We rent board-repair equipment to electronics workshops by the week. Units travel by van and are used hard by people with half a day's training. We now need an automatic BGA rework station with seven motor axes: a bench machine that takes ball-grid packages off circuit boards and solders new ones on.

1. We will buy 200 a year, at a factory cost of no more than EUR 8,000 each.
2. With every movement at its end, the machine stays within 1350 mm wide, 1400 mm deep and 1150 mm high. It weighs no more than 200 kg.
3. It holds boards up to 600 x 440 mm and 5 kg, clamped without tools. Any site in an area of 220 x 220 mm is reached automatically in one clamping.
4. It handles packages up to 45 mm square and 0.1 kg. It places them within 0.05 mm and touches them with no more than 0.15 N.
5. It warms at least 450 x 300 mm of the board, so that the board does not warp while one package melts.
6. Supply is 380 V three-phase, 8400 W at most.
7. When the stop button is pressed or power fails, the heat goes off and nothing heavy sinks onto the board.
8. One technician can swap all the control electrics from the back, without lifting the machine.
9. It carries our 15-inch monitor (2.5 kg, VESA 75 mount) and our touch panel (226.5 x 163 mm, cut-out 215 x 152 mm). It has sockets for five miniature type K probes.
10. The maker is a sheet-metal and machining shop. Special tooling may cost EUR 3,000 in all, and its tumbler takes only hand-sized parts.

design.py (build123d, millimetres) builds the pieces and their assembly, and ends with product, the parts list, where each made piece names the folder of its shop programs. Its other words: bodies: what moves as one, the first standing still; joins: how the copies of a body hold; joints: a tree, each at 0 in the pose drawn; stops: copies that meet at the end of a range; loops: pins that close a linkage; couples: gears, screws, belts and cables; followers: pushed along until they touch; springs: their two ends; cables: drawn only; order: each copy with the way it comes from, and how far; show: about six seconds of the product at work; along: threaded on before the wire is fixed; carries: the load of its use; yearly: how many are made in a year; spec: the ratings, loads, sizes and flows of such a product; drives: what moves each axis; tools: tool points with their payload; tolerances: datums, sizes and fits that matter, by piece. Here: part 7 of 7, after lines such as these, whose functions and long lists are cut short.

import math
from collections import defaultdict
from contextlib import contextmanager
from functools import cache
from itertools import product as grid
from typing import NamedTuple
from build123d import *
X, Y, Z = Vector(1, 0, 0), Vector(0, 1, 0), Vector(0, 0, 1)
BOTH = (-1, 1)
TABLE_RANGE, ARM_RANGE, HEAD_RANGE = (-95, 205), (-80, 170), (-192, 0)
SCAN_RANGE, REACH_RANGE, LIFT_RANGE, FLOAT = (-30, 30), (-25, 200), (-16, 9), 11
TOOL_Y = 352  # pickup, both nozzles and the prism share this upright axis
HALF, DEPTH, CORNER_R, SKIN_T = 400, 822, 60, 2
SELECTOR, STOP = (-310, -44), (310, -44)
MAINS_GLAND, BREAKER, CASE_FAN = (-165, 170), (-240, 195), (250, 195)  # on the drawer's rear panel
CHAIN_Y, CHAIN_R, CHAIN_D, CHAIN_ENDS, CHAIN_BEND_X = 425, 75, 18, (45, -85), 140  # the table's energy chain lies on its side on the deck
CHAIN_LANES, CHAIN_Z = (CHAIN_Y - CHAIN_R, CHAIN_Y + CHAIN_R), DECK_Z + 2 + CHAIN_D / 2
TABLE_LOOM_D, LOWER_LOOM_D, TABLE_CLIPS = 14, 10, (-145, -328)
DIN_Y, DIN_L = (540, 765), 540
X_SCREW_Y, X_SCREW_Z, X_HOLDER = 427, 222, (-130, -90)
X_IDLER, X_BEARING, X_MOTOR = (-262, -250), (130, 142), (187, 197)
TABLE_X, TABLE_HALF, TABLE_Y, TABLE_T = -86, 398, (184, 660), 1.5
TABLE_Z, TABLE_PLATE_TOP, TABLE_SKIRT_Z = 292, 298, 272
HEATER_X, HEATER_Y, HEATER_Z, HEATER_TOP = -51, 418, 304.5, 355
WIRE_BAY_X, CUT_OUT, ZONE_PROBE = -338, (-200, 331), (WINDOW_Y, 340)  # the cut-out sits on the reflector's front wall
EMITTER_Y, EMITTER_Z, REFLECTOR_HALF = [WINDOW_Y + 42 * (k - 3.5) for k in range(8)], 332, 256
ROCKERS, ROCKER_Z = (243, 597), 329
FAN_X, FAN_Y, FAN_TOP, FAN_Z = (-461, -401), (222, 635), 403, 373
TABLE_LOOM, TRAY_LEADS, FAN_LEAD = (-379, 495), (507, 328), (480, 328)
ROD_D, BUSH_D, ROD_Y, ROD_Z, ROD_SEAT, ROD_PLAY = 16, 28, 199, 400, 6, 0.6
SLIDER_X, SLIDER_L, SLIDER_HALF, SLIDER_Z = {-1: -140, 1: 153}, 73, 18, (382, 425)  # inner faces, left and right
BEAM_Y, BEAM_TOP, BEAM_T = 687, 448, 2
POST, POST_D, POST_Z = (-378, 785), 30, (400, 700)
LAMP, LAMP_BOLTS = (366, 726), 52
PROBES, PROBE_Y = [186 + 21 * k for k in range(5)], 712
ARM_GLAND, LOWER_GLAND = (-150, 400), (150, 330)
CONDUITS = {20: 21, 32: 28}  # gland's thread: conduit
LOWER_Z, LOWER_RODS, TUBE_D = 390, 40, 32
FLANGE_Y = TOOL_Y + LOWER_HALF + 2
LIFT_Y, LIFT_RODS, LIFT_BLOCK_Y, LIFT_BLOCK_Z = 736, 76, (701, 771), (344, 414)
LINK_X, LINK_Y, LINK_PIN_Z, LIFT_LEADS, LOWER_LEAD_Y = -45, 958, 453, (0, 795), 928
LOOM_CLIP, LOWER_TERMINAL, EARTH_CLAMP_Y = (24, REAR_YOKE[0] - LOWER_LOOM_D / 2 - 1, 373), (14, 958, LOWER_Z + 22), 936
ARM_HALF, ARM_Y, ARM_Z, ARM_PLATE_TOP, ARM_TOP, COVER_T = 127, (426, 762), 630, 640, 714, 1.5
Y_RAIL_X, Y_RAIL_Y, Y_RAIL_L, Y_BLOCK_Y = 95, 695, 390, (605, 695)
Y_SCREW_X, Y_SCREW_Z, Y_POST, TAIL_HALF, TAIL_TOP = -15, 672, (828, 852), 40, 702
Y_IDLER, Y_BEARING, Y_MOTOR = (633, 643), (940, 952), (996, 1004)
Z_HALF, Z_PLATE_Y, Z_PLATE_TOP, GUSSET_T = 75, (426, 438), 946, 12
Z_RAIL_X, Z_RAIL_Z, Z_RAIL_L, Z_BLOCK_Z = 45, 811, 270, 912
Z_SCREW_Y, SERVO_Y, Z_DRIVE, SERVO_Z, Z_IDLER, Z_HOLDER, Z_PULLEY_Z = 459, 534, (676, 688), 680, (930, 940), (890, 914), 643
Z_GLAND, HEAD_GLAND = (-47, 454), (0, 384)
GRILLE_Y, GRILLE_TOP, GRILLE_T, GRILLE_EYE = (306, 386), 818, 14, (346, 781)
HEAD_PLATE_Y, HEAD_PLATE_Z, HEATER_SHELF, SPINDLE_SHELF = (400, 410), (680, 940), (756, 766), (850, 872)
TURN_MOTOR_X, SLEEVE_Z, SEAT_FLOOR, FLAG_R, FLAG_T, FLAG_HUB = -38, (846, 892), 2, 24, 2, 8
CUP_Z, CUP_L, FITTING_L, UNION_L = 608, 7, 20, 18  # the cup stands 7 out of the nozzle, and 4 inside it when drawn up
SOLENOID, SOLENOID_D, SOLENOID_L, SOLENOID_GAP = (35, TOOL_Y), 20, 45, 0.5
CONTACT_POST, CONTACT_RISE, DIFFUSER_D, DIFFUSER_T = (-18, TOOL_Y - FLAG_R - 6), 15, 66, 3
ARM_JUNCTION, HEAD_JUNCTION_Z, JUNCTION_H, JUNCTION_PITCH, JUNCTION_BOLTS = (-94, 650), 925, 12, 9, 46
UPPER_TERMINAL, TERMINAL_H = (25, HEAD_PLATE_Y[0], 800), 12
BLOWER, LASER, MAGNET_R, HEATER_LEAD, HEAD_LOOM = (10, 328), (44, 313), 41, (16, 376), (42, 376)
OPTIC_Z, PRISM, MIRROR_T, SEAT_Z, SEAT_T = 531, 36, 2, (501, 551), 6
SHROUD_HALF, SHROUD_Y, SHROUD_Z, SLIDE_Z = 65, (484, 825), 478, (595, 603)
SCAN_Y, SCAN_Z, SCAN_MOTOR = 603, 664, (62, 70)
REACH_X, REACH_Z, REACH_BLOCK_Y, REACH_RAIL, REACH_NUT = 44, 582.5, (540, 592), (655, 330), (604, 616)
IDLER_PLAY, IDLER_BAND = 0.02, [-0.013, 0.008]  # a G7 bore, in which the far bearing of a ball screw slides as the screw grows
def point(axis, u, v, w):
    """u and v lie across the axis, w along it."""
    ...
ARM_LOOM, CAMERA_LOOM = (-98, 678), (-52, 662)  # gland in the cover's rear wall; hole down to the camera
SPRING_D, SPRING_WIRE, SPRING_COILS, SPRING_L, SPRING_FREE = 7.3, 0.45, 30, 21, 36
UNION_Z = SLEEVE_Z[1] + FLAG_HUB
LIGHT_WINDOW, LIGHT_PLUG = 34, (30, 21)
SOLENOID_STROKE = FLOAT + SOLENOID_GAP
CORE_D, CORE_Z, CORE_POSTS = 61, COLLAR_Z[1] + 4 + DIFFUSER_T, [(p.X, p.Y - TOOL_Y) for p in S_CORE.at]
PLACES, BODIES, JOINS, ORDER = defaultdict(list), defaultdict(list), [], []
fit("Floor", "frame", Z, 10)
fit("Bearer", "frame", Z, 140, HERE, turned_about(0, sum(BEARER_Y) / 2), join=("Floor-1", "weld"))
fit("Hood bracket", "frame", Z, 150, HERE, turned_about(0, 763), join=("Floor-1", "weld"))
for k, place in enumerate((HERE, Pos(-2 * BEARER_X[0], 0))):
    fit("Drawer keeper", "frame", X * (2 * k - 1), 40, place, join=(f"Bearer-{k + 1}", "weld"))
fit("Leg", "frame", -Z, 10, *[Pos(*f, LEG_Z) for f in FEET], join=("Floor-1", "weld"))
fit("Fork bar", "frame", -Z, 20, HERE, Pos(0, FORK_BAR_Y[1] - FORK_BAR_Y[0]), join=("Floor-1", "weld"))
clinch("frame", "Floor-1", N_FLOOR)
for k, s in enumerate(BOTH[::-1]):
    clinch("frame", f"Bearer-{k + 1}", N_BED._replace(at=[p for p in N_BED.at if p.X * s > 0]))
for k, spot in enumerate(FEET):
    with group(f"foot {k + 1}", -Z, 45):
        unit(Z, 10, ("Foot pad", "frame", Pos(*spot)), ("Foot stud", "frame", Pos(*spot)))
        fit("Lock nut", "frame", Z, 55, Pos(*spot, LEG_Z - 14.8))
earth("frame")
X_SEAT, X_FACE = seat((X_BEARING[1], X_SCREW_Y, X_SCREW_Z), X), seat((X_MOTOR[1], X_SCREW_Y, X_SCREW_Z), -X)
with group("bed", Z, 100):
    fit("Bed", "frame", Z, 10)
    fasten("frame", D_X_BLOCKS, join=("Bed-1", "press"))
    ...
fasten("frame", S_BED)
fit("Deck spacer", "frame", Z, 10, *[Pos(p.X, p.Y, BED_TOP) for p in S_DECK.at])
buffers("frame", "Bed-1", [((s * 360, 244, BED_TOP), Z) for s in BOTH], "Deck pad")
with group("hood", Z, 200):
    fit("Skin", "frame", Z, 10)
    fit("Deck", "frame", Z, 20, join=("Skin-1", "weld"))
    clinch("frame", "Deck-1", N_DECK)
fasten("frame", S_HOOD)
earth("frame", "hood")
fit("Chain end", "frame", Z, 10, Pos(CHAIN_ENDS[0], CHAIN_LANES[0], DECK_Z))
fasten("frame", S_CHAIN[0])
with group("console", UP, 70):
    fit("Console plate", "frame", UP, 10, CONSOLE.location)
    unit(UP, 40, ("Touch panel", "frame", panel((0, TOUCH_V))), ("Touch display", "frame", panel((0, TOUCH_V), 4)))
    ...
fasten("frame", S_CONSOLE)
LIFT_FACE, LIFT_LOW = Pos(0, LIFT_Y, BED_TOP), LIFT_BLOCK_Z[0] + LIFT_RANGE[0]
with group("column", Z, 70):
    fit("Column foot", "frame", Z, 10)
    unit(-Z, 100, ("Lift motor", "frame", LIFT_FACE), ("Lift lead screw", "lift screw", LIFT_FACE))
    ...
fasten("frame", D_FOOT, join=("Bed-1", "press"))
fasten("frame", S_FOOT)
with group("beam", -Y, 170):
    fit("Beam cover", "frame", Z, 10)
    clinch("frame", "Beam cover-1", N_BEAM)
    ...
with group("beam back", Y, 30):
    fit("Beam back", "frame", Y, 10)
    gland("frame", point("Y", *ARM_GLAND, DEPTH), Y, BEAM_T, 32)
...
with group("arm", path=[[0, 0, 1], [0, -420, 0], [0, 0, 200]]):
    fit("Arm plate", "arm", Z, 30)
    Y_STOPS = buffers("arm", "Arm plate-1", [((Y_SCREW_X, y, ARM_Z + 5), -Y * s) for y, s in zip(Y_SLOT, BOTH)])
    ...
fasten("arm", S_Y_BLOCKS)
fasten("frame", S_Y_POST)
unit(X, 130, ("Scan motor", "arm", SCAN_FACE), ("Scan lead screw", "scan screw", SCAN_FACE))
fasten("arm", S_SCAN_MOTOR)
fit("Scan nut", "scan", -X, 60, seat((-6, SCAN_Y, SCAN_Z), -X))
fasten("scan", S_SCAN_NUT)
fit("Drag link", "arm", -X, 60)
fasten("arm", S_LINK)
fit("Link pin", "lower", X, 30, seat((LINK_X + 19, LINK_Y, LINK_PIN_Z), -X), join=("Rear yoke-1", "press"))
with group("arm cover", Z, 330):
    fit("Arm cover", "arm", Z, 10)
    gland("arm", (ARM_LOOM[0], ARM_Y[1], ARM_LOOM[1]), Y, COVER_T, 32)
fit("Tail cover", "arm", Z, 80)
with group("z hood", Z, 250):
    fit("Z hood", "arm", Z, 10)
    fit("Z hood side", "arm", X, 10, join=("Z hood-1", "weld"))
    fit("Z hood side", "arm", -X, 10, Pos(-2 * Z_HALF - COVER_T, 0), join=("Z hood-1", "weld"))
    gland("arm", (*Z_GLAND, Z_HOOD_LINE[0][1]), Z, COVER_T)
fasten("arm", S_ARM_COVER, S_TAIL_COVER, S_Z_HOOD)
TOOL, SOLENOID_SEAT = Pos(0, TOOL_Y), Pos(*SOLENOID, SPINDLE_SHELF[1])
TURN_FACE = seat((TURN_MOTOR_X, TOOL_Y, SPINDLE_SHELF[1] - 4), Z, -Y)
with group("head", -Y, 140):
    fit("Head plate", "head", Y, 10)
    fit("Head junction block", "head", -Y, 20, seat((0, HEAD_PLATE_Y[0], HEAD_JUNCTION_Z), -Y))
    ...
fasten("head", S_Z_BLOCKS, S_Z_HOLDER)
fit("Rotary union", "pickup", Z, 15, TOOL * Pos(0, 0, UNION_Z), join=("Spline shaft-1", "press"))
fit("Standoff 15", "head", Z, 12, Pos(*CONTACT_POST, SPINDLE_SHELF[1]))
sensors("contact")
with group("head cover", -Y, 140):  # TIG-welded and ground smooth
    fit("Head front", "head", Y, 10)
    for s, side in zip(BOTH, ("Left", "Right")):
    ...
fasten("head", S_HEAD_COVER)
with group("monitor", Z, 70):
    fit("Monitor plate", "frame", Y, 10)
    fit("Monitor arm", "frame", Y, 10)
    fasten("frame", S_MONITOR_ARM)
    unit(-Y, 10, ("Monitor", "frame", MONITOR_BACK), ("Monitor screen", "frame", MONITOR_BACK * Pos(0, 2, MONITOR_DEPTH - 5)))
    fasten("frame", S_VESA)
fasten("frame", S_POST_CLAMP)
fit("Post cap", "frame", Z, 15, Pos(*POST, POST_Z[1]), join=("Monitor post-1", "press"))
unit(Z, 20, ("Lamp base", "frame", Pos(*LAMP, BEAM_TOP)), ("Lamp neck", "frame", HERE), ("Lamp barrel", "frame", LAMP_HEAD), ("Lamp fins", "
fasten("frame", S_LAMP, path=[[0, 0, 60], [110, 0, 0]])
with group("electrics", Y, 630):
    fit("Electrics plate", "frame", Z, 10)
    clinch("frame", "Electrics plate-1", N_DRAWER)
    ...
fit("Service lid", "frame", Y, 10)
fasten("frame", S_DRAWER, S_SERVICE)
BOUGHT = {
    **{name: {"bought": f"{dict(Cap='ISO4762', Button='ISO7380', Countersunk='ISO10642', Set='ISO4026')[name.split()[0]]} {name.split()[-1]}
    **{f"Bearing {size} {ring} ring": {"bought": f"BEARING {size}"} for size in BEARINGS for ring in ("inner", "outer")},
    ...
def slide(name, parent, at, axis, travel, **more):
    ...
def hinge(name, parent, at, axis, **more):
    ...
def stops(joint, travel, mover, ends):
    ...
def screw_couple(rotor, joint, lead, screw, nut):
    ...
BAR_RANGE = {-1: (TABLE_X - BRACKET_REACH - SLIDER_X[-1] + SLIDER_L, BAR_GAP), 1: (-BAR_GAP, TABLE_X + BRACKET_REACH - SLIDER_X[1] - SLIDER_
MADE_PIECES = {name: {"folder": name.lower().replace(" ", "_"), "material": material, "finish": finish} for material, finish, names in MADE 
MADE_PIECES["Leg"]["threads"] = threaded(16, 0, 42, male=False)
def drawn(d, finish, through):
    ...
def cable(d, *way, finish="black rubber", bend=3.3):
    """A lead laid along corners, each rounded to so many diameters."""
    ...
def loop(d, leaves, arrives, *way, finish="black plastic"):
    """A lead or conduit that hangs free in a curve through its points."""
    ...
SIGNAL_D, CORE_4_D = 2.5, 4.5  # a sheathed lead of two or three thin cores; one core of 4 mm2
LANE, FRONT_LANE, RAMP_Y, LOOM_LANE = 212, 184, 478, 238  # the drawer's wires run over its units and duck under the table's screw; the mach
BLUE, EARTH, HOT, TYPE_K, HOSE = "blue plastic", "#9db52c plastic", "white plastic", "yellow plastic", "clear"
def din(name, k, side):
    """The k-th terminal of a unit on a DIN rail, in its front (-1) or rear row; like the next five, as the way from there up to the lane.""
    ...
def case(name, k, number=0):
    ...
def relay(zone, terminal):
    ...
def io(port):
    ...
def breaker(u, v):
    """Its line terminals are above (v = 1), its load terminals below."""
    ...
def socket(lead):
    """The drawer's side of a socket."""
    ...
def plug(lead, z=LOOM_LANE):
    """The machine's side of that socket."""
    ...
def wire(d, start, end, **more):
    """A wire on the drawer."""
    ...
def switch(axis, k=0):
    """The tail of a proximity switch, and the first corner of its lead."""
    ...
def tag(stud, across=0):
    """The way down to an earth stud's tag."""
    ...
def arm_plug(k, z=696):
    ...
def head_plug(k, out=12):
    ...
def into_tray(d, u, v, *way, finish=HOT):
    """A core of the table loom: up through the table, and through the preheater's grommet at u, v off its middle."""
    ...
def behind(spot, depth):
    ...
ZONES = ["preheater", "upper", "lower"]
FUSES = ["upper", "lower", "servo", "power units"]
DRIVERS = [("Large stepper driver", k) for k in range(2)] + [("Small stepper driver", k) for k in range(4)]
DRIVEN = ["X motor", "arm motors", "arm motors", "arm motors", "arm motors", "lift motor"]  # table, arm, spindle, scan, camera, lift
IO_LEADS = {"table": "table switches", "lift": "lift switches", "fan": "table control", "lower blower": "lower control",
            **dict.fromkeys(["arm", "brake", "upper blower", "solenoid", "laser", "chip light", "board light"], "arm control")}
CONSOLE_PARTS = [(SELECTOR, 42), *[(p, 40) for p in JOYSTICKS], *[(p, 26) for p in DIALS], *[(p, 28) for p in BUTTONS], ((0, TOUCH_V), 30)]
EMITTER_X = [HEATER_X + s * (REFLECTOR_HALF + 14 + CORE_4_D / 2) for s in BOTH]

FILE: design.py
PAST_LIFT = {s: (30, LIFT_Y + s * 40, LOOM_LANE) for s in BOTH}  # before and behind the lift's motor

# Where looms gather and branch
MAINS_END, CONSOLE_END, MONITOR_START = (MAINS_GLAND[0], 800, MAINS_GLAND[1]), (250, 200, 146), (-282, 732, 300)
TABLE_START, TABLE_END = (-140, 696, LOOM_LANE), (-345, CHAIN_LANES[1], TABLE_Z - TABLE_LOOM_D / 2 - 1)
LOWER_START, LOWER_END = (190, 742, LOOM_LANE), (*LOOM_CLIP[:2], 384)
ARM_START, ARM_END = (-110, 776, LOOM_LANE), (ARM_LOOM[0], 738, ARM_LOOM[1])
HEAD_START, HEAD_END, HEAD_BRANCH = (Z_GLAND[0], 612, 706), (*HEAD_GLAND, 938), (HEAD_LOOM[0] + 4, HEAD_LOOM[1], 842)
CAMERA_START, SCAN_BRANCH, CAMERA_END = (*CAMERA_LOOM, 668), (-42, 800, 582), Vector(0, 495, OPTIC_Z)
UPPER_END = (HEAD_LOOM[0] - 4, HEAD_LOOM[1], 846)
UPPER_POLES = [(UPPER_TERMINAL[0], UPPER_TERMINAL[1] - 6, UPPER_TERMINAL[2] + s * 9) for s in BOTH]
LOWER_POLES = [(LOWER_TERMINAL[0] + s * 6.5, LOWER_TERMINAL[1] - 9, LOWER_TERMINAL[2] + 6) for s in BOTH]

# Rails
#   380 to 400 V, three phases and neutral, 25 A: mains lead 5 x 4 mm2, breaker, contactor. Each phase feeds one solid-state relay.
#       L1, preheater, 4400 W, 19.1 A: 4 mm2 all the way, by the table loom in its energy chain; in the preheater, nickel-plated wire in glass fibre for 400 C.
#           The rockers switch off the foremost and the rearmost emitter.
#       L2, upper heater, 1600 W, 7 A, fused at 10 A: 3 x 1 mm2, by arm loom and head loom to its ceramic terminal.
#       L3, lower heater, 1600 W, 7 A, fused at 10 A: 3 x 1 mm2, by the lower loom to its ceramic terminal. L3, fused at 4 A: servo drive.
#       Each heater's lead has live, neutral and earth. Mains leads are sheathed on their own, have their own sockets, and pass no junction block.
#       Drawer, chassis, hood, table, preheater, lower heater, arm and head have an earth stud each, and the air tube a band clamp.
#       The other covers are bonded through their screws, in masked holes. The drawer's earth strap comes off last, with the drawer 200 out.
#   230 V from L2 behind the breaker, fused at 4 A: both power units.
#   24 V, 14.6 A, from Power unit 24 V by fused terminals: PLC, temperature module, safety relay, IO board (4 A), touchscreen, case fan and lamp;
#       through the contactor's fourth pole, the six stepper drivers, looped from one to the next (phase currents 3, 2.8, 0.7 and 3 x 1.5 A).
#   12 V, 4.2 A, from Power unit 12 V: monitor (its own lead) and camera (arm loom, camera loom).
# Drives
#   X motor: large driver 1, own lead. Y motor: large driver 2, arm loom. Lift motor: small driver 4, own lead.
#   Turn, scan and reach motors: small drivers 1 to 3, arm loom; then head loom, scan lead and camera loom.
#   Z servo, 1.6 A and 4.8 A at peak, and its encoder: servo drive, arm loom. The drive's torque limit is set so that the nozzle presses with 150 N at most.
#   Its brake, 0.3 A: IO board, arm loom; the brake's 24 V passes a contact of the safety relay. Pickup solenoid, 0.2 A: IO board, arm loom, head loom.
# Inputs and outputs
#   Fourteen proximity switches: IO board, and from there the PLC. Joysticks, buttons, light dials and touchscreen: PLC, console loom.
#   The IO board switches pump, valve, brake, solenoid, laser and cooling fan, and dims both blowers and both light boards by the PLC's PWM. The head's fans run all the time.
#   Three zone thermocouples (table, arm and lower loom) and five probes: temperature module, which switches the relays.
#   Camera: its video goes by one unbroken coax through camera loom, arm loom and the monitor's lead to the monitor; its zoom by RS-485 from the PLC.
#   Stop button and the preheater's cut-out: in series on the safety relay, which tells the PLC and is reset from the touchscreen.
#       It drops the contactor, so that heaters and drives lose power, and opens the brake's circuit, so that the brake closes.
#   The PLC lets the head down to the board only with the camera drawn back, and moves table and arm only with both nozzles clear of the board.
#   Over the table's last 25 mm at each end it moves it only at 5 mm/s, and only while the joystick is held.
#   While the board warms, it shuttles the table by 110 mm. Over the last 10 mm to the board or the chip tray it lowers the head at 5 mm/s.
CABLES = [
    # Mains on the drawer
    cable(16, "frame", (MAINS_GLAND[0], 1030, 8), (MAINS_GLAND[0], 920, 8), (MAINS_GLAND[0], 920, MAINS_GLAND[1]), MAINS_END),
    cable(9, "frame", MAINS_END, (MAINS_END[0], 730, MAINS_END[2]), (BREAKER[0], 730, BREAKER[1] + 30), breaker(0, 1)[0]),
    cable(CORE_4_D, "frame", MAINS_END, (-130, 806, 144), (230, 806, 144), (230, 703, 144), *tag("drawer", -10), finish=EARTH),
    cable(8, "frame", *breaker(-10, -1), (60, 590, LANE), (60, 510, LANE), *din("Contactor", 1, -1)[::-1]),
    wire(CORE_4_D, breaker(-27, -1), din("Terminal row", 0, 1), finish=BLUE),
    wire(CORE_4_D, breaker(9, -1), din("Fuse row", FUSES.index("power units"), 1)),
    cable(CORE_4_D, "frame", *din("Terminal row", 2, 1), (275, 590, LANE), (275, 670, LANE), *tag("drawer", 5), finish=EARTH),
    wire(CORE_4_D, din("Contactor", 0, 1), relay("preheater", "line")),
    *[wire(CORE_4_D, din("Contactor", pole, 1), din("Fuse row", FUSES.index(name), 1)) for pole, name in ((1, "upper"), (2, "lower"), (2, "servo"))],
    *[wire(3, din("Fuse row", FUSES.index(zone), -1), relay(zone, "line")) for zone in ZONES[1:]],
    *[wire(d, relay(zone, "load"), socket(lead)) for d, zone, lead in zip((CORE_4_D, 3, 3), ZONES, ("preheater", "upper heater", "lower heater"))],
    *[wire(CORE_4_D, din("Terminal row", k, 1), socket(lead), finish=finish) for (k, finish), lead in grid(((1, BLUE), (3, EARTH)), ("preheater", "upper heater", "lower heater"))],
    wire(3, din("Fuse row", FUSES.index("servo"), -1), case("Servo drive", 0)),
    wire(3, din("Fuse row", FUSES.index("power units"), -1), case("Power unit 24 V", 3)),
    *[wire(3, din("Terminal row", k, -1), case(name, j + n), finish=finish) for (k, n, finish), (name, j) in grid(((0, 0, BLUE), (2, 1, EARTH)), (("Servo drive", 1), ("Power unit 24 V", 4)))],
    wire(4, case("Power unit 24 V", 4), case("Power unit 12 V", 0)),  # live, neutral and earth, looped on
    wire(4, case("Servo drive", 6), socket("servo")),
    cable(CORE_4_D, "frame", *tag("drawer", 8)[::-1], (292, 720, 144), (292, 788, 144), (320, 788, 144), tag("frame")[1], finish=EARTH),
    cable(CORE_4_D, "frame", tag("frame")[1], (290, 770, 190), (283, 736, 250), (283, 736, 296), tag("hood")[1], finish=EARTH),
    # 24 V, 12 V and signals on the drawer
    wire(4, din("Terminal row", 4, -1), case("Power unit 24 V", 17)),
    *[wire(3, din("Terminal row", k, -1), end) for k, end in ((5, din("Contactor", 3, -1)), (6, din("Safety relay", 0, -1)), (7, din("Temperature module", 3, -1)), (8, din("PLC", 12, -1)))],
    *[wire(3, din("Terminal row", k, 1), end) for k, end in ((5, io("supply")), (6, socket("lamp")), (7, socket("console")))],
    cable(SIGNAL_D, "frame", *din("Terminal row", 8, 1), (CASE_FAN[0] + 36, 600, LANE), (CASE_FAN[0] + 36, DEPTH - 25, LANE)),
    *[wire(4, case("Power unit 12 V", k), socket(lead)) for k, lead in ((6, "monitor"), (7, "camera"))],
    *[wire(3, din("Safety relay", k, 1), end) for k, end in enumerate((socket("stop"), socket("cut-out"), din("Contactor", 4, 1), io("safety")))],
    *[wire(3, din("PLC", k, -1), end) for k, end in ((4, din("Temperature module", 0, -1)), (6, din("Safety relay", 3, -1)))],
    *[wire(d, din("PLC", k, 1), end) for d, k, end in ((3, 7, socket("camera")), (6, 9, socket("console")), (7, 11, io("PLC")))],
    *[wire(2, din("Temperature module", k, -1), relay(zone, pole)) for (k, zone), pole in grid(enumerate(ZONES), ("plus", "minus"))],
    *[wire(d, din("Temperature module", k, 1), socket(lead), finish=TYPE_K) for k, (d, lead) in enumerate([(2, zone + " probe") for zone in ZONES] + [(5, "probes")])],
    *[wire(5 if port == "arm" else SIGNAL_D, io(port), socket(lead)) for port, lead in IO_LEADS.items()],
    *[wire(4, din("PLC", k, -1 if name.startswith("Large") else 1), case(name, 6, number)) for k, (name, number) in enumerate(DRIVERS)],
    *[wire(4, din("Contactor", 3, 1), case(DRIVERS[k][0], 3, DRIVERS[k][1])) for k in (1, 5)],
    *[wire(3, case(a, 3, j), case(b, 3, k)) for row in (DRIVERS[:2], DRIVERS[2:]) for (a, j), (b, k) in zip(row, row[1:])],
    *[wire(4, case(name, 0, number), socket(lead)) for (name, number), lead in zip(DRIVERS, DRIVEN)],
    wire(4, din("PLC", 2, -1), case("Servo drive", 13)),
    wire(4, case("Servo drive", 10), socket("encoder")),
    # Vacuum
    wire(SIGNAL_D, io("valve"), case("Vacuum valve", 1)),
    cable(SIGNAL_D, "frame", *io("pump"), (284, 590, LANE), (284, RAMP_Y, 158), (284, 262, 158), (264, 262, 158)),
    cable(4, "frame", (200, 294.5, 176), (200, 312, 176), (231, 322, 176), (231, 346, 176), case("Vacuum valve", 2)[0], finish=HOSE),
    wire(4, case("Vacuum valve", 0), case("Vacuum filter", 0), finish=HOSE),
    wire(4, case("Vacuum filter", 3), socket("vacuum"), finish=HOSE),
    # Motors and switches in the base; the console
    cable(5, *plug("X motor", X_SCREW_Z), (298, 690, X_SCREW_Z), (298, X_SCREW_Y, X_SCREW_Z), (277, X_SCREW_Y, X_SCREW_Z)),
    cable(4, *plug("lift motor", 204), (0, LIFT_Y, 204), (0, LIFT_Y, 220)),
    *[cable(SIGNAL_D, *switch("table", k), (60, 660, LOOM_LANE), *plug("table switches")[:0:-1]) for k in range(2)],
    *[cable(SIGNAL_D, *switch("lift", k), (s * 93, 807, 300), (*LIFT_LEADS, 300), (*LIFT_LEADS, 205), *plug("lift switches", 205)[:0:-1]) for k, s in enumerate(BOTH)],
    cable(8, *plug("console"), (298, 680, LOOM_LANE), (298, CONSOLE_END[1], LOOM_LANE), (298, *CONSOLE_END[1:]), CONSOLE_END),
    *[cable(3, "frame", *behind(spot, depth), (0.7 * spot[0], *CONSOLE_END[1:]), CONSOLE_END) for spot, depth in CONSOLE_PARTS],
    cable(4, *plug("stop"), (290, 700, LOOM_LANE), (290, 215, LOOM_LANE), (290, 185, 196), *behind(STOP, 42)[::-1]),
    # Table loom: up through the deck, by its energy chain to the table, then to preheater and fan
    cable(10, *plug("preheater"), (-90, DIN_Y[1], LOOM_LANE), TABLE_START),
    *[cable(d, *plug(lead), PAST_LIFT[-1], TABLE_START) for d, lead in ((2, "preheater probe"), (3, "table control"), (3, "cut-out"))],
    cable(TABLE_LOOM_D, "frame", TABLE_START, (-285, 640, LOOM_LANE), (-285, CHAIN_LANES[0], LOOM_LANE), (-78, CHAIN_LANES[0], LOOM_LANE), (-28, CHAIN_LANES[0], CHAIN_Z), (CHAIN_ENDS[0] - 15, CHAIN_LANES[0], CHAIN_Z)),
    drawn(CHAIN_D, "black plastic", [("frame", (CHAIN_ENDS[0] - 15, CHAIN_LANES[0], CHAIN_Z), X), ("frame", (CHAIN_BEND_X + TABLE_RANGE[0] / 2, CHAIN_LANES[0], CHAIN_Z), X),
                                     ("table", (CHAIN_BEND_X - TABLE_RANGE[1] / 2, CHAIN_LANES[1], CHAIN_Z), -X), ("table", (CHAIN_ENDS[1] - 15, CHAIN_LANES[1], CHAIN_Z), -X)]),
    cable(TABLE_LOOM_D, "table", (CHAIN_ENDS[1] - 15, CHAIN_LANES[1], CHAIN_Z), (TABLE_CLIPS[0] + 15, *TABLE_END[1:]), TABLE_END),
    into_tray(CORE_4_D, 2.5, -2, (EMITTER_X[0], EMITTER_Y[6], EMITTER_Z)),  # neutral
    into_tray(CORE_4_D, -2.5, -2, (-344, 450, 312), (-344, 225, 312), (240, 225, 312), (240, 325, 312), (EMITTER_X[1], EMITTER_Y[2], EMITTER_Z)),  # live
    into_tray(CORE_4_D, 0, 3.5, tag("preheater")[1], finish=EARTH),
    into_tray(2, -4, 3, (WIRE_BAY_X, *ZONE_PROBE), (HEATER_X - REFLECTOR_HALF - 10, *ZONE_PROBE), finish=TYPE_K),
    *[into_tray(2, 4.3, 2 + s, (-348, 480, CUT_OUT[1] + 2 * s), (-348, 224.5, CUT_OUT[1] + 2 * s), (CUT_OUT[0] + 7 * s, 224.5, CUT_OUT[1] + 2 * s)) for s in BOTH],
    *[cable(CORE_4_D, "table", (x, EMITTER_Y[k], EMITTER_Z), (x, EMITTER_Y[-1 - k], EMITTER_Z), finish=HOT) for k, x in enumerate(EMITTER_X)],
    *[cable(3, "table", (234.6, y, ROCKER_Z + 3), (EMITTER_X[1], y, ROCKER_Z + 3), (EMITTER_X[1], EMITTER_Y[k], EMITTER_Z), finish=HOT) for y, k in zip(ROCKERS, (0, -1))],
    *[cable(3, "table", (234.6, y, ROCKER_Z - 3), (EMITTER_X[1], y, ROCKER_Z - 3), (EMITTER_X[1], EMITTER_Y[j], 317), (EMITTER_X[1], EMITTER_Y[k], EMITTER_Z), finish=HOT) for y, j, k in zip(ROCKERS, (0, -1), (1, -2))],
    cable(CORE_4_D, "table", TABLE_END, (TABLE_LOOM[0], 513, TABLE_END[2]), (TABLE_LOOM[0], 513, 333), tag("table")[1], finish=EARTH, bend=3),
    cable(3, "table", TABLE_END, (TABLE_LOOM[0], FAN_LEAD[0], TABLE_END[2]), (TABLE_LOOM[0], *FAN_LEAD), (-425, *FAN_LEAD), (-425, FAN_LEAD[0], FAN_Z - 24)),
    # Beam: monitor, lamp, probes
    cable(4, *plug("monitor"), PAST_LIFT[-1], (*MONITOR_START[:2], LOOM_LANE), MONITOR_START),
    cable(3, "frame", ARM_START, (-200, MONITOR_START[1], LOOM_LANE), (-272, MONITOR_START[1], LOOM_LANE), MONITOR_START),  # video, from the arm loom
    cable(7, "frame", MONITOR_START, (*MONITOR_START[:2], 335), (*POST, 345), (*POST, 712)),
    loop(7, Z, Z, "frame", (*POST, 712), (-400, 760, 748), (-416, 738, 700), (-415, 730, 600), (-395, 720, 522), (-356, 700, 503), (-311, 688, 524), (-298, 685, 562)),
    cable(4, *plug("lamp"), (280, 765, LOOM_LANE), (280, 765, 330), (*LAMP, 380), (*LAMP, 480)),
    cable(5, *plug("probes"), (265, 732, LOOM_LANE), (265, 732, 330), finish=TYPE_K),
    *[cable(2, "frame", (265, 732, 330), (265, 732, 350), (x, PROBE_Y, 400), (x, PROBE_Y, BEAM_TOP - 20), finish=TYPE_K) for x in PROBES],
    # Lower loom
    *[cable(d, *plug(lead), LOWER_START) for d, lead in ((3, "lower control"), (2, "lower probe"))],
    cable(6, *plug("lower heater"), (60, 765, LOOM_LANE), LOWER_START),
    cable(LOWER_LOOM_D, "frame", LOWER_START, (240, LOWER_START[1], LOOM_LANE), (240, LOWER_START[1], LOWER_GLAND[1]), point("Y", *LOWER_GLAND, LOWER_START[1]), point("Y", *LOWER_GLAND, 853)),
    loop(LOWER_LOOM_D, Y, Z, "frame", point("Y", *LOWER_GLAND, 853), (148, 910, 290), (108, 940, 150), "lower", (36, 942, 200), (*LOOM_CLIP[:2], 345), (*LOOM_CLIP[:2], 364), LOWER_END),
    *[cable(2.5, "lower", LOWER_END, (LOWER_END[0], 934, pole[2]), pole) for pole in LOWER_POLES],
    *[cable(2, "lower", pole, (pole[0], LOWER_LEAD_Y + 6, pole[2]), (s, LOWER_LEAD_Y, pole[2]), (s, LOWER_LEAD_Y, LOWER_Z - 2), (s, FLANGE_Y + 100, LOWER_Z), finish=HOT) for s, pole in zip(BOTH, LOWER_POLES)],
    cable(1.5, "lower", LOWER_END, (LOWER_END[0], 930, 424), (0, LOWER_LEAD_Y - 1.2, 424), (0, LOWER_LEAD_Y - 1.2, LOWER_Z + 2), (0, FLANGE_Y + 100, LOWER_Z + 2), finish=TYPE_K),
    cable(2.5, "lower", LOWER_END, (32, 932, LOWER_Z + 28), tag("lower")[1], finish=EARTH),
    cable(2.5, "lower", tag("lower")[1], (32, 936, LOWER_Z + 34), (-17, 930, LOWER_Z + 34), (-17, EARTH_CLAMP_Y + 4, LOWER_Z + 17), finish=EARTH),
    cable(SIGNAL_D, "lower", LOWER_END, (42, 936, 424), (42, 1007, 424), (24, 1007, 392), (15, 1007, 392)),
    # Arm loom: up through the beam, and by a conduit to the arm
    *[cable(d, *plug(lead), ARM_START) for d, lead in ((5, "servo"), (6, "upper heater"))],
    *[cable(d, *plug(lead), PAST_LIFT[1], ARM_START) for d, lead in ((7, "arm motors"), (4, "encoder"), (7, "arm control"), (4, "camera"), (4, "vacuum"), (2, "upper probe"))],
    cable(18, "frame", ARM_START, (-250, 750, LOOM_LANE), (-250, 750, 342), point("Y", *ARM_GLAND, 750), point("Y", *ARM_GLAND, 835)),
    loop(CONDUITS[32], Y, -Y, "frame", *[point("Y", *ARM_GLAND, y) for y in (835, 853, 860)], (-110, 945, 440), (-84, 985, 530), "arm", (-90, 962, 645), *[point("Y", *ARM_LOOM, y) for y in (855, 795, 775)]),
    cable(18, "arm", point("Y", *ARM_LOOM, 775), ARM_END),
    cable(11, "arm", ARM_END, (ARM_END[0], 686, 646), (ARM_END[0], ARM_JUNCTION[1] + 14.5, 646)),  # all 24 V cores, to the junction block
    cable(3, "arm", ARM_END, (-116, 700, 670), *tag("arm"), finish=EARTH),
    *[cable(d, "arm", ARM_END, (-40, 690, 702), (36, 650, 702), (36, 590, z), (36, SERVO_Y + 12, z)) for d, z in ((5, 722), (4, 744))],  # servo and encoder
    *[cable(d, "arm", ARM_END, (-66, 680, 704), HEAD_START, finish=finish) for d, finish in ((6, "black rubber"), (2, TYPE_K), (4, HOSE))],  # upper heater, its thermocouple, vacuum
    cable(3, "arm", ARM_END, (CAMERA_LOOM[0], 690, 692), (*CAMERA_LOOM, 692), CAMERA_START),  # video
    cable(7, *arm_plug(3), HEAD_START),
    cable(6, *arm_plug(4, 690), (*CAMERA_LOOM, 690), CAMERA_START),
    cable(SIGNAL_D, *arm_plug(2, 702), (36, 640, 702), (36, 590, 733), (36, SERVO_Y + 12, 733)),  # brake
    cable(5, *arm_plug(11, 680), (-76, 700, 670), (-49.5, 725, 660), (-49.5, 1085, 660), (Y_SCREW_X, 1085, Y_SCREW_Z), (Y_SCREW_X, 1064, Y_SCREW_Z)),
    cable(4, *arm_plug(10, 702), (60, 700, 702), (112, 680, SCAN_Z), (112, SCAN_Y + 8, SCAN_Z)),
    *[cable(SIGNAL_D, *switch("arm", k), (20, y, 650), (20, 735, 650), (20, 735, 702), *arm_plug(8 + k, 702)[:0:-1]) for k, y in enumerate((703, 887))],
    *[cable(SIGNAL_D, *switch("scan", k), (3 * s, SCAN_Y - 18, 700), (-47, 595, 696), *arm_plug(6 + k, 690)[:0:-1]) for k, s in enumerate(BOTH)],
    *[cable(SIGNAL_D, *switch("head", k), (32, 447, z), (32, 447, 765), (32, 490, 765), (-47, 490, 745), (-58, 595, 706), *arm_plug(k, 690)[:0:-1]) for k, z in enumerate((741, 869))],
    # Camera loom: a loop that rolls behind the camera
    cable(7, "arm", CAMERA_START, (*CAMERA_LOOM, 616), (-58, 692, 616), "scan", (-42, 735, 616), (-42, 785, 582), SCAN_BRANCH),
    cable(6, "scan", SCAN_BRANCH, (-42, 845, 582), "camera", (-42, 845, OPTIC_Z), (-30, 640, OPTIC_Z), (0, 520, OPTIC_Z), CAMERA_END),  # video, 12 V, zoom and both lights
    cable(4, "scan", SCAN_BRANCH, (-42, 900, 582), (REACH_X, 900, REACH_Z), (REACH_X, 877, REACH_Z)),
    cable(SIGNAL_D, *switch("reach", 0), (-28, 540, 591), (-28, 770, 591), SCAN_BRANCH),
    cable(SIGNAL_D, *switch("reach", 1), (-42, 781, 591), SCAN_BRANCH),
    cable(6, "camera", CAMERA_END, CAMERA_END - Y * 14),
    *[cable(SIGNAL_D, "camera", CAMERA_END, (s * 34, 495, z), (s * LIGHT_PLUG[0], TOOL_Y + LIGHT_PLUG[1], z)) for s, z in zip(BOTH, (SEAT_Z[0] - 4, SEAT_Z[1] + 5))],
    # Head loom, and the leads in the head
    cable(12, "arm", HEAD_START, (Z_GLAND[0], 490, 730), (*Z_GLAND, 800), (*Z_GLAND, 958)),
    loop(CONDUITS[20], Z, -Z, "arm", (*Z_GLAND, 958), (*Z_GLAND, 978), (*Z_GLAND, 982), (-62, 468, 1006), (-90, 485, 1014), (-129, 495, 997), (-164, 488, 966), (-171, 453, 954), (-145, 421, 969), (-103, 397, 992),
         "head", (-54, 388, 1006), (-17, 386, 1001), (*HEAD_GLAND, 980), (*HEAD_GLAND, 976), (*HEAD_GLAND, 956)),
    cable(12, "head", (*HEAD_GLAND, 956), HEAD_END),
    cable(7, "head", HEAD_END, (0, HEAD_PLATE_Y[0] - JUNCTION_H, HEAD_JUNCTION_Z + 9)),  # all 24 V cores, to the junction block
    cable(6, "head", HEAD_END, (4, 378, 916), (*UPPER_END[:2], 900), UPPER_END),
    cable(4, "head", UPPER_END, (*UPPER_END[:2], 836), UPPER_POLES[1]),
    cable(4, "head", UPPER_POLES[0], (HEATER_LEAD[0] - 1, HEATER_LEAD[1], 775), (HEATER_LEAD[0] - 1, HEATER_LEAD[1], CORE_Z + 78), finish=HOT),
    cable(2, "head", HEAD_END, (4, 373, 916), (HEAD_LOOM[0], 373, 900), (HEAD_LOOM[0], 373, 800), (HEATER_LEAD[0] + 2.3, HEATER_LEAD[1], 775), (HEATER_LEAD[0] + 2.3, HEATER_LEAD[1], CORE_Z + 78), finish=TYPE_K),
    cable(2.5, "head", UPPER_END, (*UPPER_END[:2], 828), (0, 384, 800), (-38, 362, 795), *tag("head"), finish=EARTH),
    loop(3, Z, Z, "pickup", (0, TOOL_Y, UNION_Z + UNION_L), "head", (-14, TOOL_Y, 938), (-30, 360, 924), (-16, 374, 914), HEAD_END, finish=HOSE),
    cable(5, *head_plug(7, 17), (*HEAD_BRANCH[:2], 920), HEAD_BRANCH, bend=3),  # turn motor, solenoid, blower, laser and fans
    cable(3, "head", HEAD_BRANCH, (*HEAD_BRANCH[:2], 818), (TURN_MOTOR_X, 378, 818), (TURN_MOTOR_X, TOOL_Y, 818), (TURN_MOTOR_X, TOOL_Y, 832)),
    cable(SIGNAL_D, "head", HEAD_BRANCH, (*HEAD_BRANCH[:2], 816), (*SOLENOID, 816), (*SOLENOID, SPINDLE_SHELF[1] - SOLENOID_L)),
    cable(SIGNAL_D, "head", HEAD_BRANCH, (*HEAD_BRANCH[:2], 812), (BLOWER[0] + 6, 365, 800), (BLOWER[0] + 6, BLOWER[1] + 15, 800)),
    cable(SIGNAL_D, "head", HEAD_BRANCH, (*HEAD_BRANCH[:2], 820), (*LASER, 800), (*LASER, 776)),
    *[cable(SIGNAL_D, "head", HEAD_BRANCH, (*HEAD_BRANCH[:2], 828), (s * 58, 370, 820), (s * 58, 370, GRILLE_EYE[1] + 30)) for s in BOTH],
    cable(SIGNAL_D, *switch("contact"), (-42, CONTACT_POST[1], 912), (-42, 366, 920), *head_plug(0)[:0:-1]),
    cable(SIGNAL_D, *switch("turn"), (31, 382, 897), (4.5, 376, 905), *head_plug(2)[:0:-1]),
]

product = {
    "name": "Automatic BGA rework station",
    "yearly": 200,
    "pieces": {**MADE_PIECES, **BOUGHT},

    "bodies": dict(BODIES),
    "joins": JOINS,
    "joints": [
        slide("table", "frame", (TABLE_X, X_SCREW_Y, TABLE_Z), X, TABLE_RANGE),
        hinge("x screw", "frame", X_SEAT.position, X),
        slide("arm", "frame", (0, Y_RAIL_Y, ARM_Z), Y, ARM_RANGE),
        hinge("y screw", "arm", Y_SEAT.position, Y),
        slide("head", "arm", (0, Z_PLATE_Y[0], Z_BLOCK_Z), Z, HEAD_RANGE, after={"camera": REACH_RANGE[1]}),  # an interlock in the PLC
        hinge("z screw", "arm", Z_SEAT.position, Z),
        hinge("z rotor", "arm", SERVO_FACE.position, Z),
        hinge("spindle", "head", (0, TOOL_Y, SPINDLE_SHELF[0]), Z, range=[-180, 180]),
        hinge("turn rotor", "head", TURN_FACE.position, Z),
        slide("pickup", "spindle", (0, TOOL_Y, SPINDLE_SHELF[0]), Z, (0, FLOAT)),
        slide("plunger", "head", SOLENOID_SEAT.position, Z, (0, SOLENOID_STROKE)),
        slide("scan", "arm", (0, SCAN_Y, ARM_Z), X, SCAN_RANGE),
        hinge("scan screw", "arm", SCAN_FACE.position, X),
        slide("camera", "scan", (0, REACH_BLOCK_Y[0], SLIDE_Z[0]), Y, REACH_RANGE),
        hinge("reach screw", "scan", REACH_FACE.position, Y),
        slide("lift", "frame", (0, LIFT_Y, LOWER_Z), Z, LIFT_RANGE),
        hinge("lift screw", "frame", LIFT_FACE.position, Z),
        slide("lower", "lift", (0, LIFT_Y, LOWER_Z), Y, ARM_RANGE),
        *[slide(BARS[s], "table", (SLIDER_X[s], ROD_Y, ROD_Z), X, BAR_RANGE[s], holds_by=[f"Brass stud-{1 + (s > 0)}", "Fixture rod-1"]) for s in BOTH],
    ],
    "stops": [
        *stops("table", TABLE_RANGE, "X nut holder-1", X_STOPS),
        *stops("arm", ARM_RANGE, "Y nut post-1", Y_STOPS[::-1]),
        *stops("head", HEAD_RANGE, "Z nut holder-1", Z_STOPS),
        *stops("scan", SCAN_RANGE, "Scan nut post-1", SCAN_STOPS),
        *stops("camera", REACH_RANGE, ["Reach block-1", "Reach block-2"], ["Bumper-1", "Bumper-2"]),
        *stops("lift", LIFT_RANGE, "Long ball bush-1", ["Lift stop sleeve-1", "Lift stop washer-1"]),
        *stops("pickup", (0, FLOAT), "Spindle sleeve-1", ["Contact flag-1", "Tube fitting-1"]),
        *stops("plunger", (0, SOLENOID_STROKE), "Solenoid plunger-1", ["Pickup solenoid-1"] * 2),
        *stops("left bar", BAR_RANGE[-1], ["Slider-1", "Left board bar-1"], ["End bracket-1", "Right board bar-1"]),
        *stops("right bar", BAR_RANGE[1], ["Right board bar-1", "Slider-2"], ["Left board bar-1", "End bracket-2"]),
    ],
    "loops": [{"between": ["arm", "lower"], "type": "slot", "at": [LINK_X, LINK_Y, LINK_PIN_Z], "axis": list(X), "along": list(Z)}],
    "followers": [{"joint": "pickup", "between": ["Contact flag-1", "Solenoid plunger-1"], "toward": -1}],
    "couples": [
        screw_couple("x screw", "table", -5, "X ball screw", "X ball nut"),
        screw_couple("y screw", "arm", 5, "Y ball screw", "Y ball nut"),
        screw_couple("z screw", "head", -4, "Z ball screw", "Z ball nut"),
        screw_couple("scan screw", "scan", -2, "Scan lead screw", "Scan nut"),
        screw_couple("reach screw", "camera", -8, "Reach lead screw", "Reach nut"),
        screw_couple("lift screw", "lift", -2, "Lift lead screw", "Lift nut"),
        {"follows": "z rotor", "drive": "z screw", "between": ["Servo pulley-1", "Z screw pulley-1"], "belt": "Z belt-1"},
        {"follows": "turn rotor", "drive": "spindle", "between": ["Turn motor pulley-1", "Spindle pulley-1"], "belt": "Turn belt-1"},
    ],
    # Rated: from the motor's torque at the stated speed; peak: from its holding or peak torque. Ball screws give 90%, lead screws 30 to 55%.
    "drives": [
        {"joint": "table", "by": ["X motor-1", "X motor shaft-1"], "rated": 500, "peak": 2000, "speed": 80},
        {"joint": "arm", "by": ["Y motor-1", "Y motor shaft-1"], "rated": 450, "peak": 1300, "speed": 80},
        {"joint": "head", "by": ["Z servo-1", "Z servo shaft-1"], "rated": 850, "peak": 2400, "speed": 50, "brake": True},
        {"joint": "spindle", "by": ["Turn motor-1", "Turn motor shaft-1"], "rated": 0.12, "peak": 0.17, "speed": 60},
        {"joint": "scan", "by": ["Scan motor-1", "Scan lead screw-1"], "rated": 150, "peak": 370, "speed": 20},
        {"joint": "camera", "by": ["Reach motor-1", "Reach lead screw-1"], "rated": 80, "peak": 170, "speed": 80},
        {"joint": "lift", "by": ["Lift motor-1", "Lift lead screw-1"], "rated": 220, "peak": 370, "speed": 10},
        {"joint": "plunger", "by": ["Pickup solenoid-1", "Solenoid plunger-1"], "rated": 0.8, "peak": 2, "speed": 100},
    ],
    "tools": [{"on": "Suction cup-1", "at": [0, TOOL_Y, CUP_Z], "payload_kg": 0.1}],
    "springs": [{"copy": "Float spring-1", "from": ["spindle", [0, TOOL_Y, SLEEVE_Z[1] - SPRING_L]], "to": ["pickup", [0, TOOL_Y, SLEEVE_Z[1]]]}],
    "tolerances": {f"{axis} idler plate": {"features": [{"at": list(point(axis, *spot, sum(plate) / 2)), "size": IDLER_BAND}]}
                   for axis, spot, plate in (("X", (X_SCREW_Y, X_SCREW_Z), X_IDLER), ("Y", (Y_SCREW_X, Y_SCREW_Z), Y_IDLER), ("Z", (0, Z_SCREW_Y), Z_IDLER))},
    "cables": CABLES,
    "order": ORDER,
    "show": [
        {"move": {"table": 75, "arm": 70}, "seconds": 1.3},
        {"move": {"scan": 25, "spindle": 90}, "seconds": 0.7},
        {"move": {"scan": 0, "camera": REACH_RANGE[1], "lift": LIFT_RANGE[1]}, "seconds": 1},
        {"move": {"head": HEAD_RANGE[0] + 9}, "seconds": 1.1},
        {"move": {"plunger": SOLENOID_STROKE}, "seconds": 0.2},
        {"move": {"head": HEAD_RANGE[0] + 1}, "seconds": 0.3},
        {"light": True, "seconds": 0.5},
        {"move": {"head": 0, "lift": 0, "plunger": 0}, "seconds": 1},
        {"move": {"table": 0, "arm": 0, "camera": 0, "spindle": 0}, "seconds": 1.2},
    ],
    "carries": [{"on": ["Left board bar-1", "Right board bar-1"], "newtons": 50}],
    "spec": {
        "grams": 178000, "volts": 380, "watts": 8400, "mates": [["Monitor plate-1", "VESA 75"]],
        "hot": {"Upper heater core-1": 400, "Lower heater core-1": 400, "Preheater glass-1": 250},
        "flows": [{"of": "air", "bar": 0.6, "in": [0, TOOL_Y, CUP_Z + 2], "out": [0, TOOL_Y, UNION_Z + UNION_L - 2], "bore": 1.5}],
    },
}
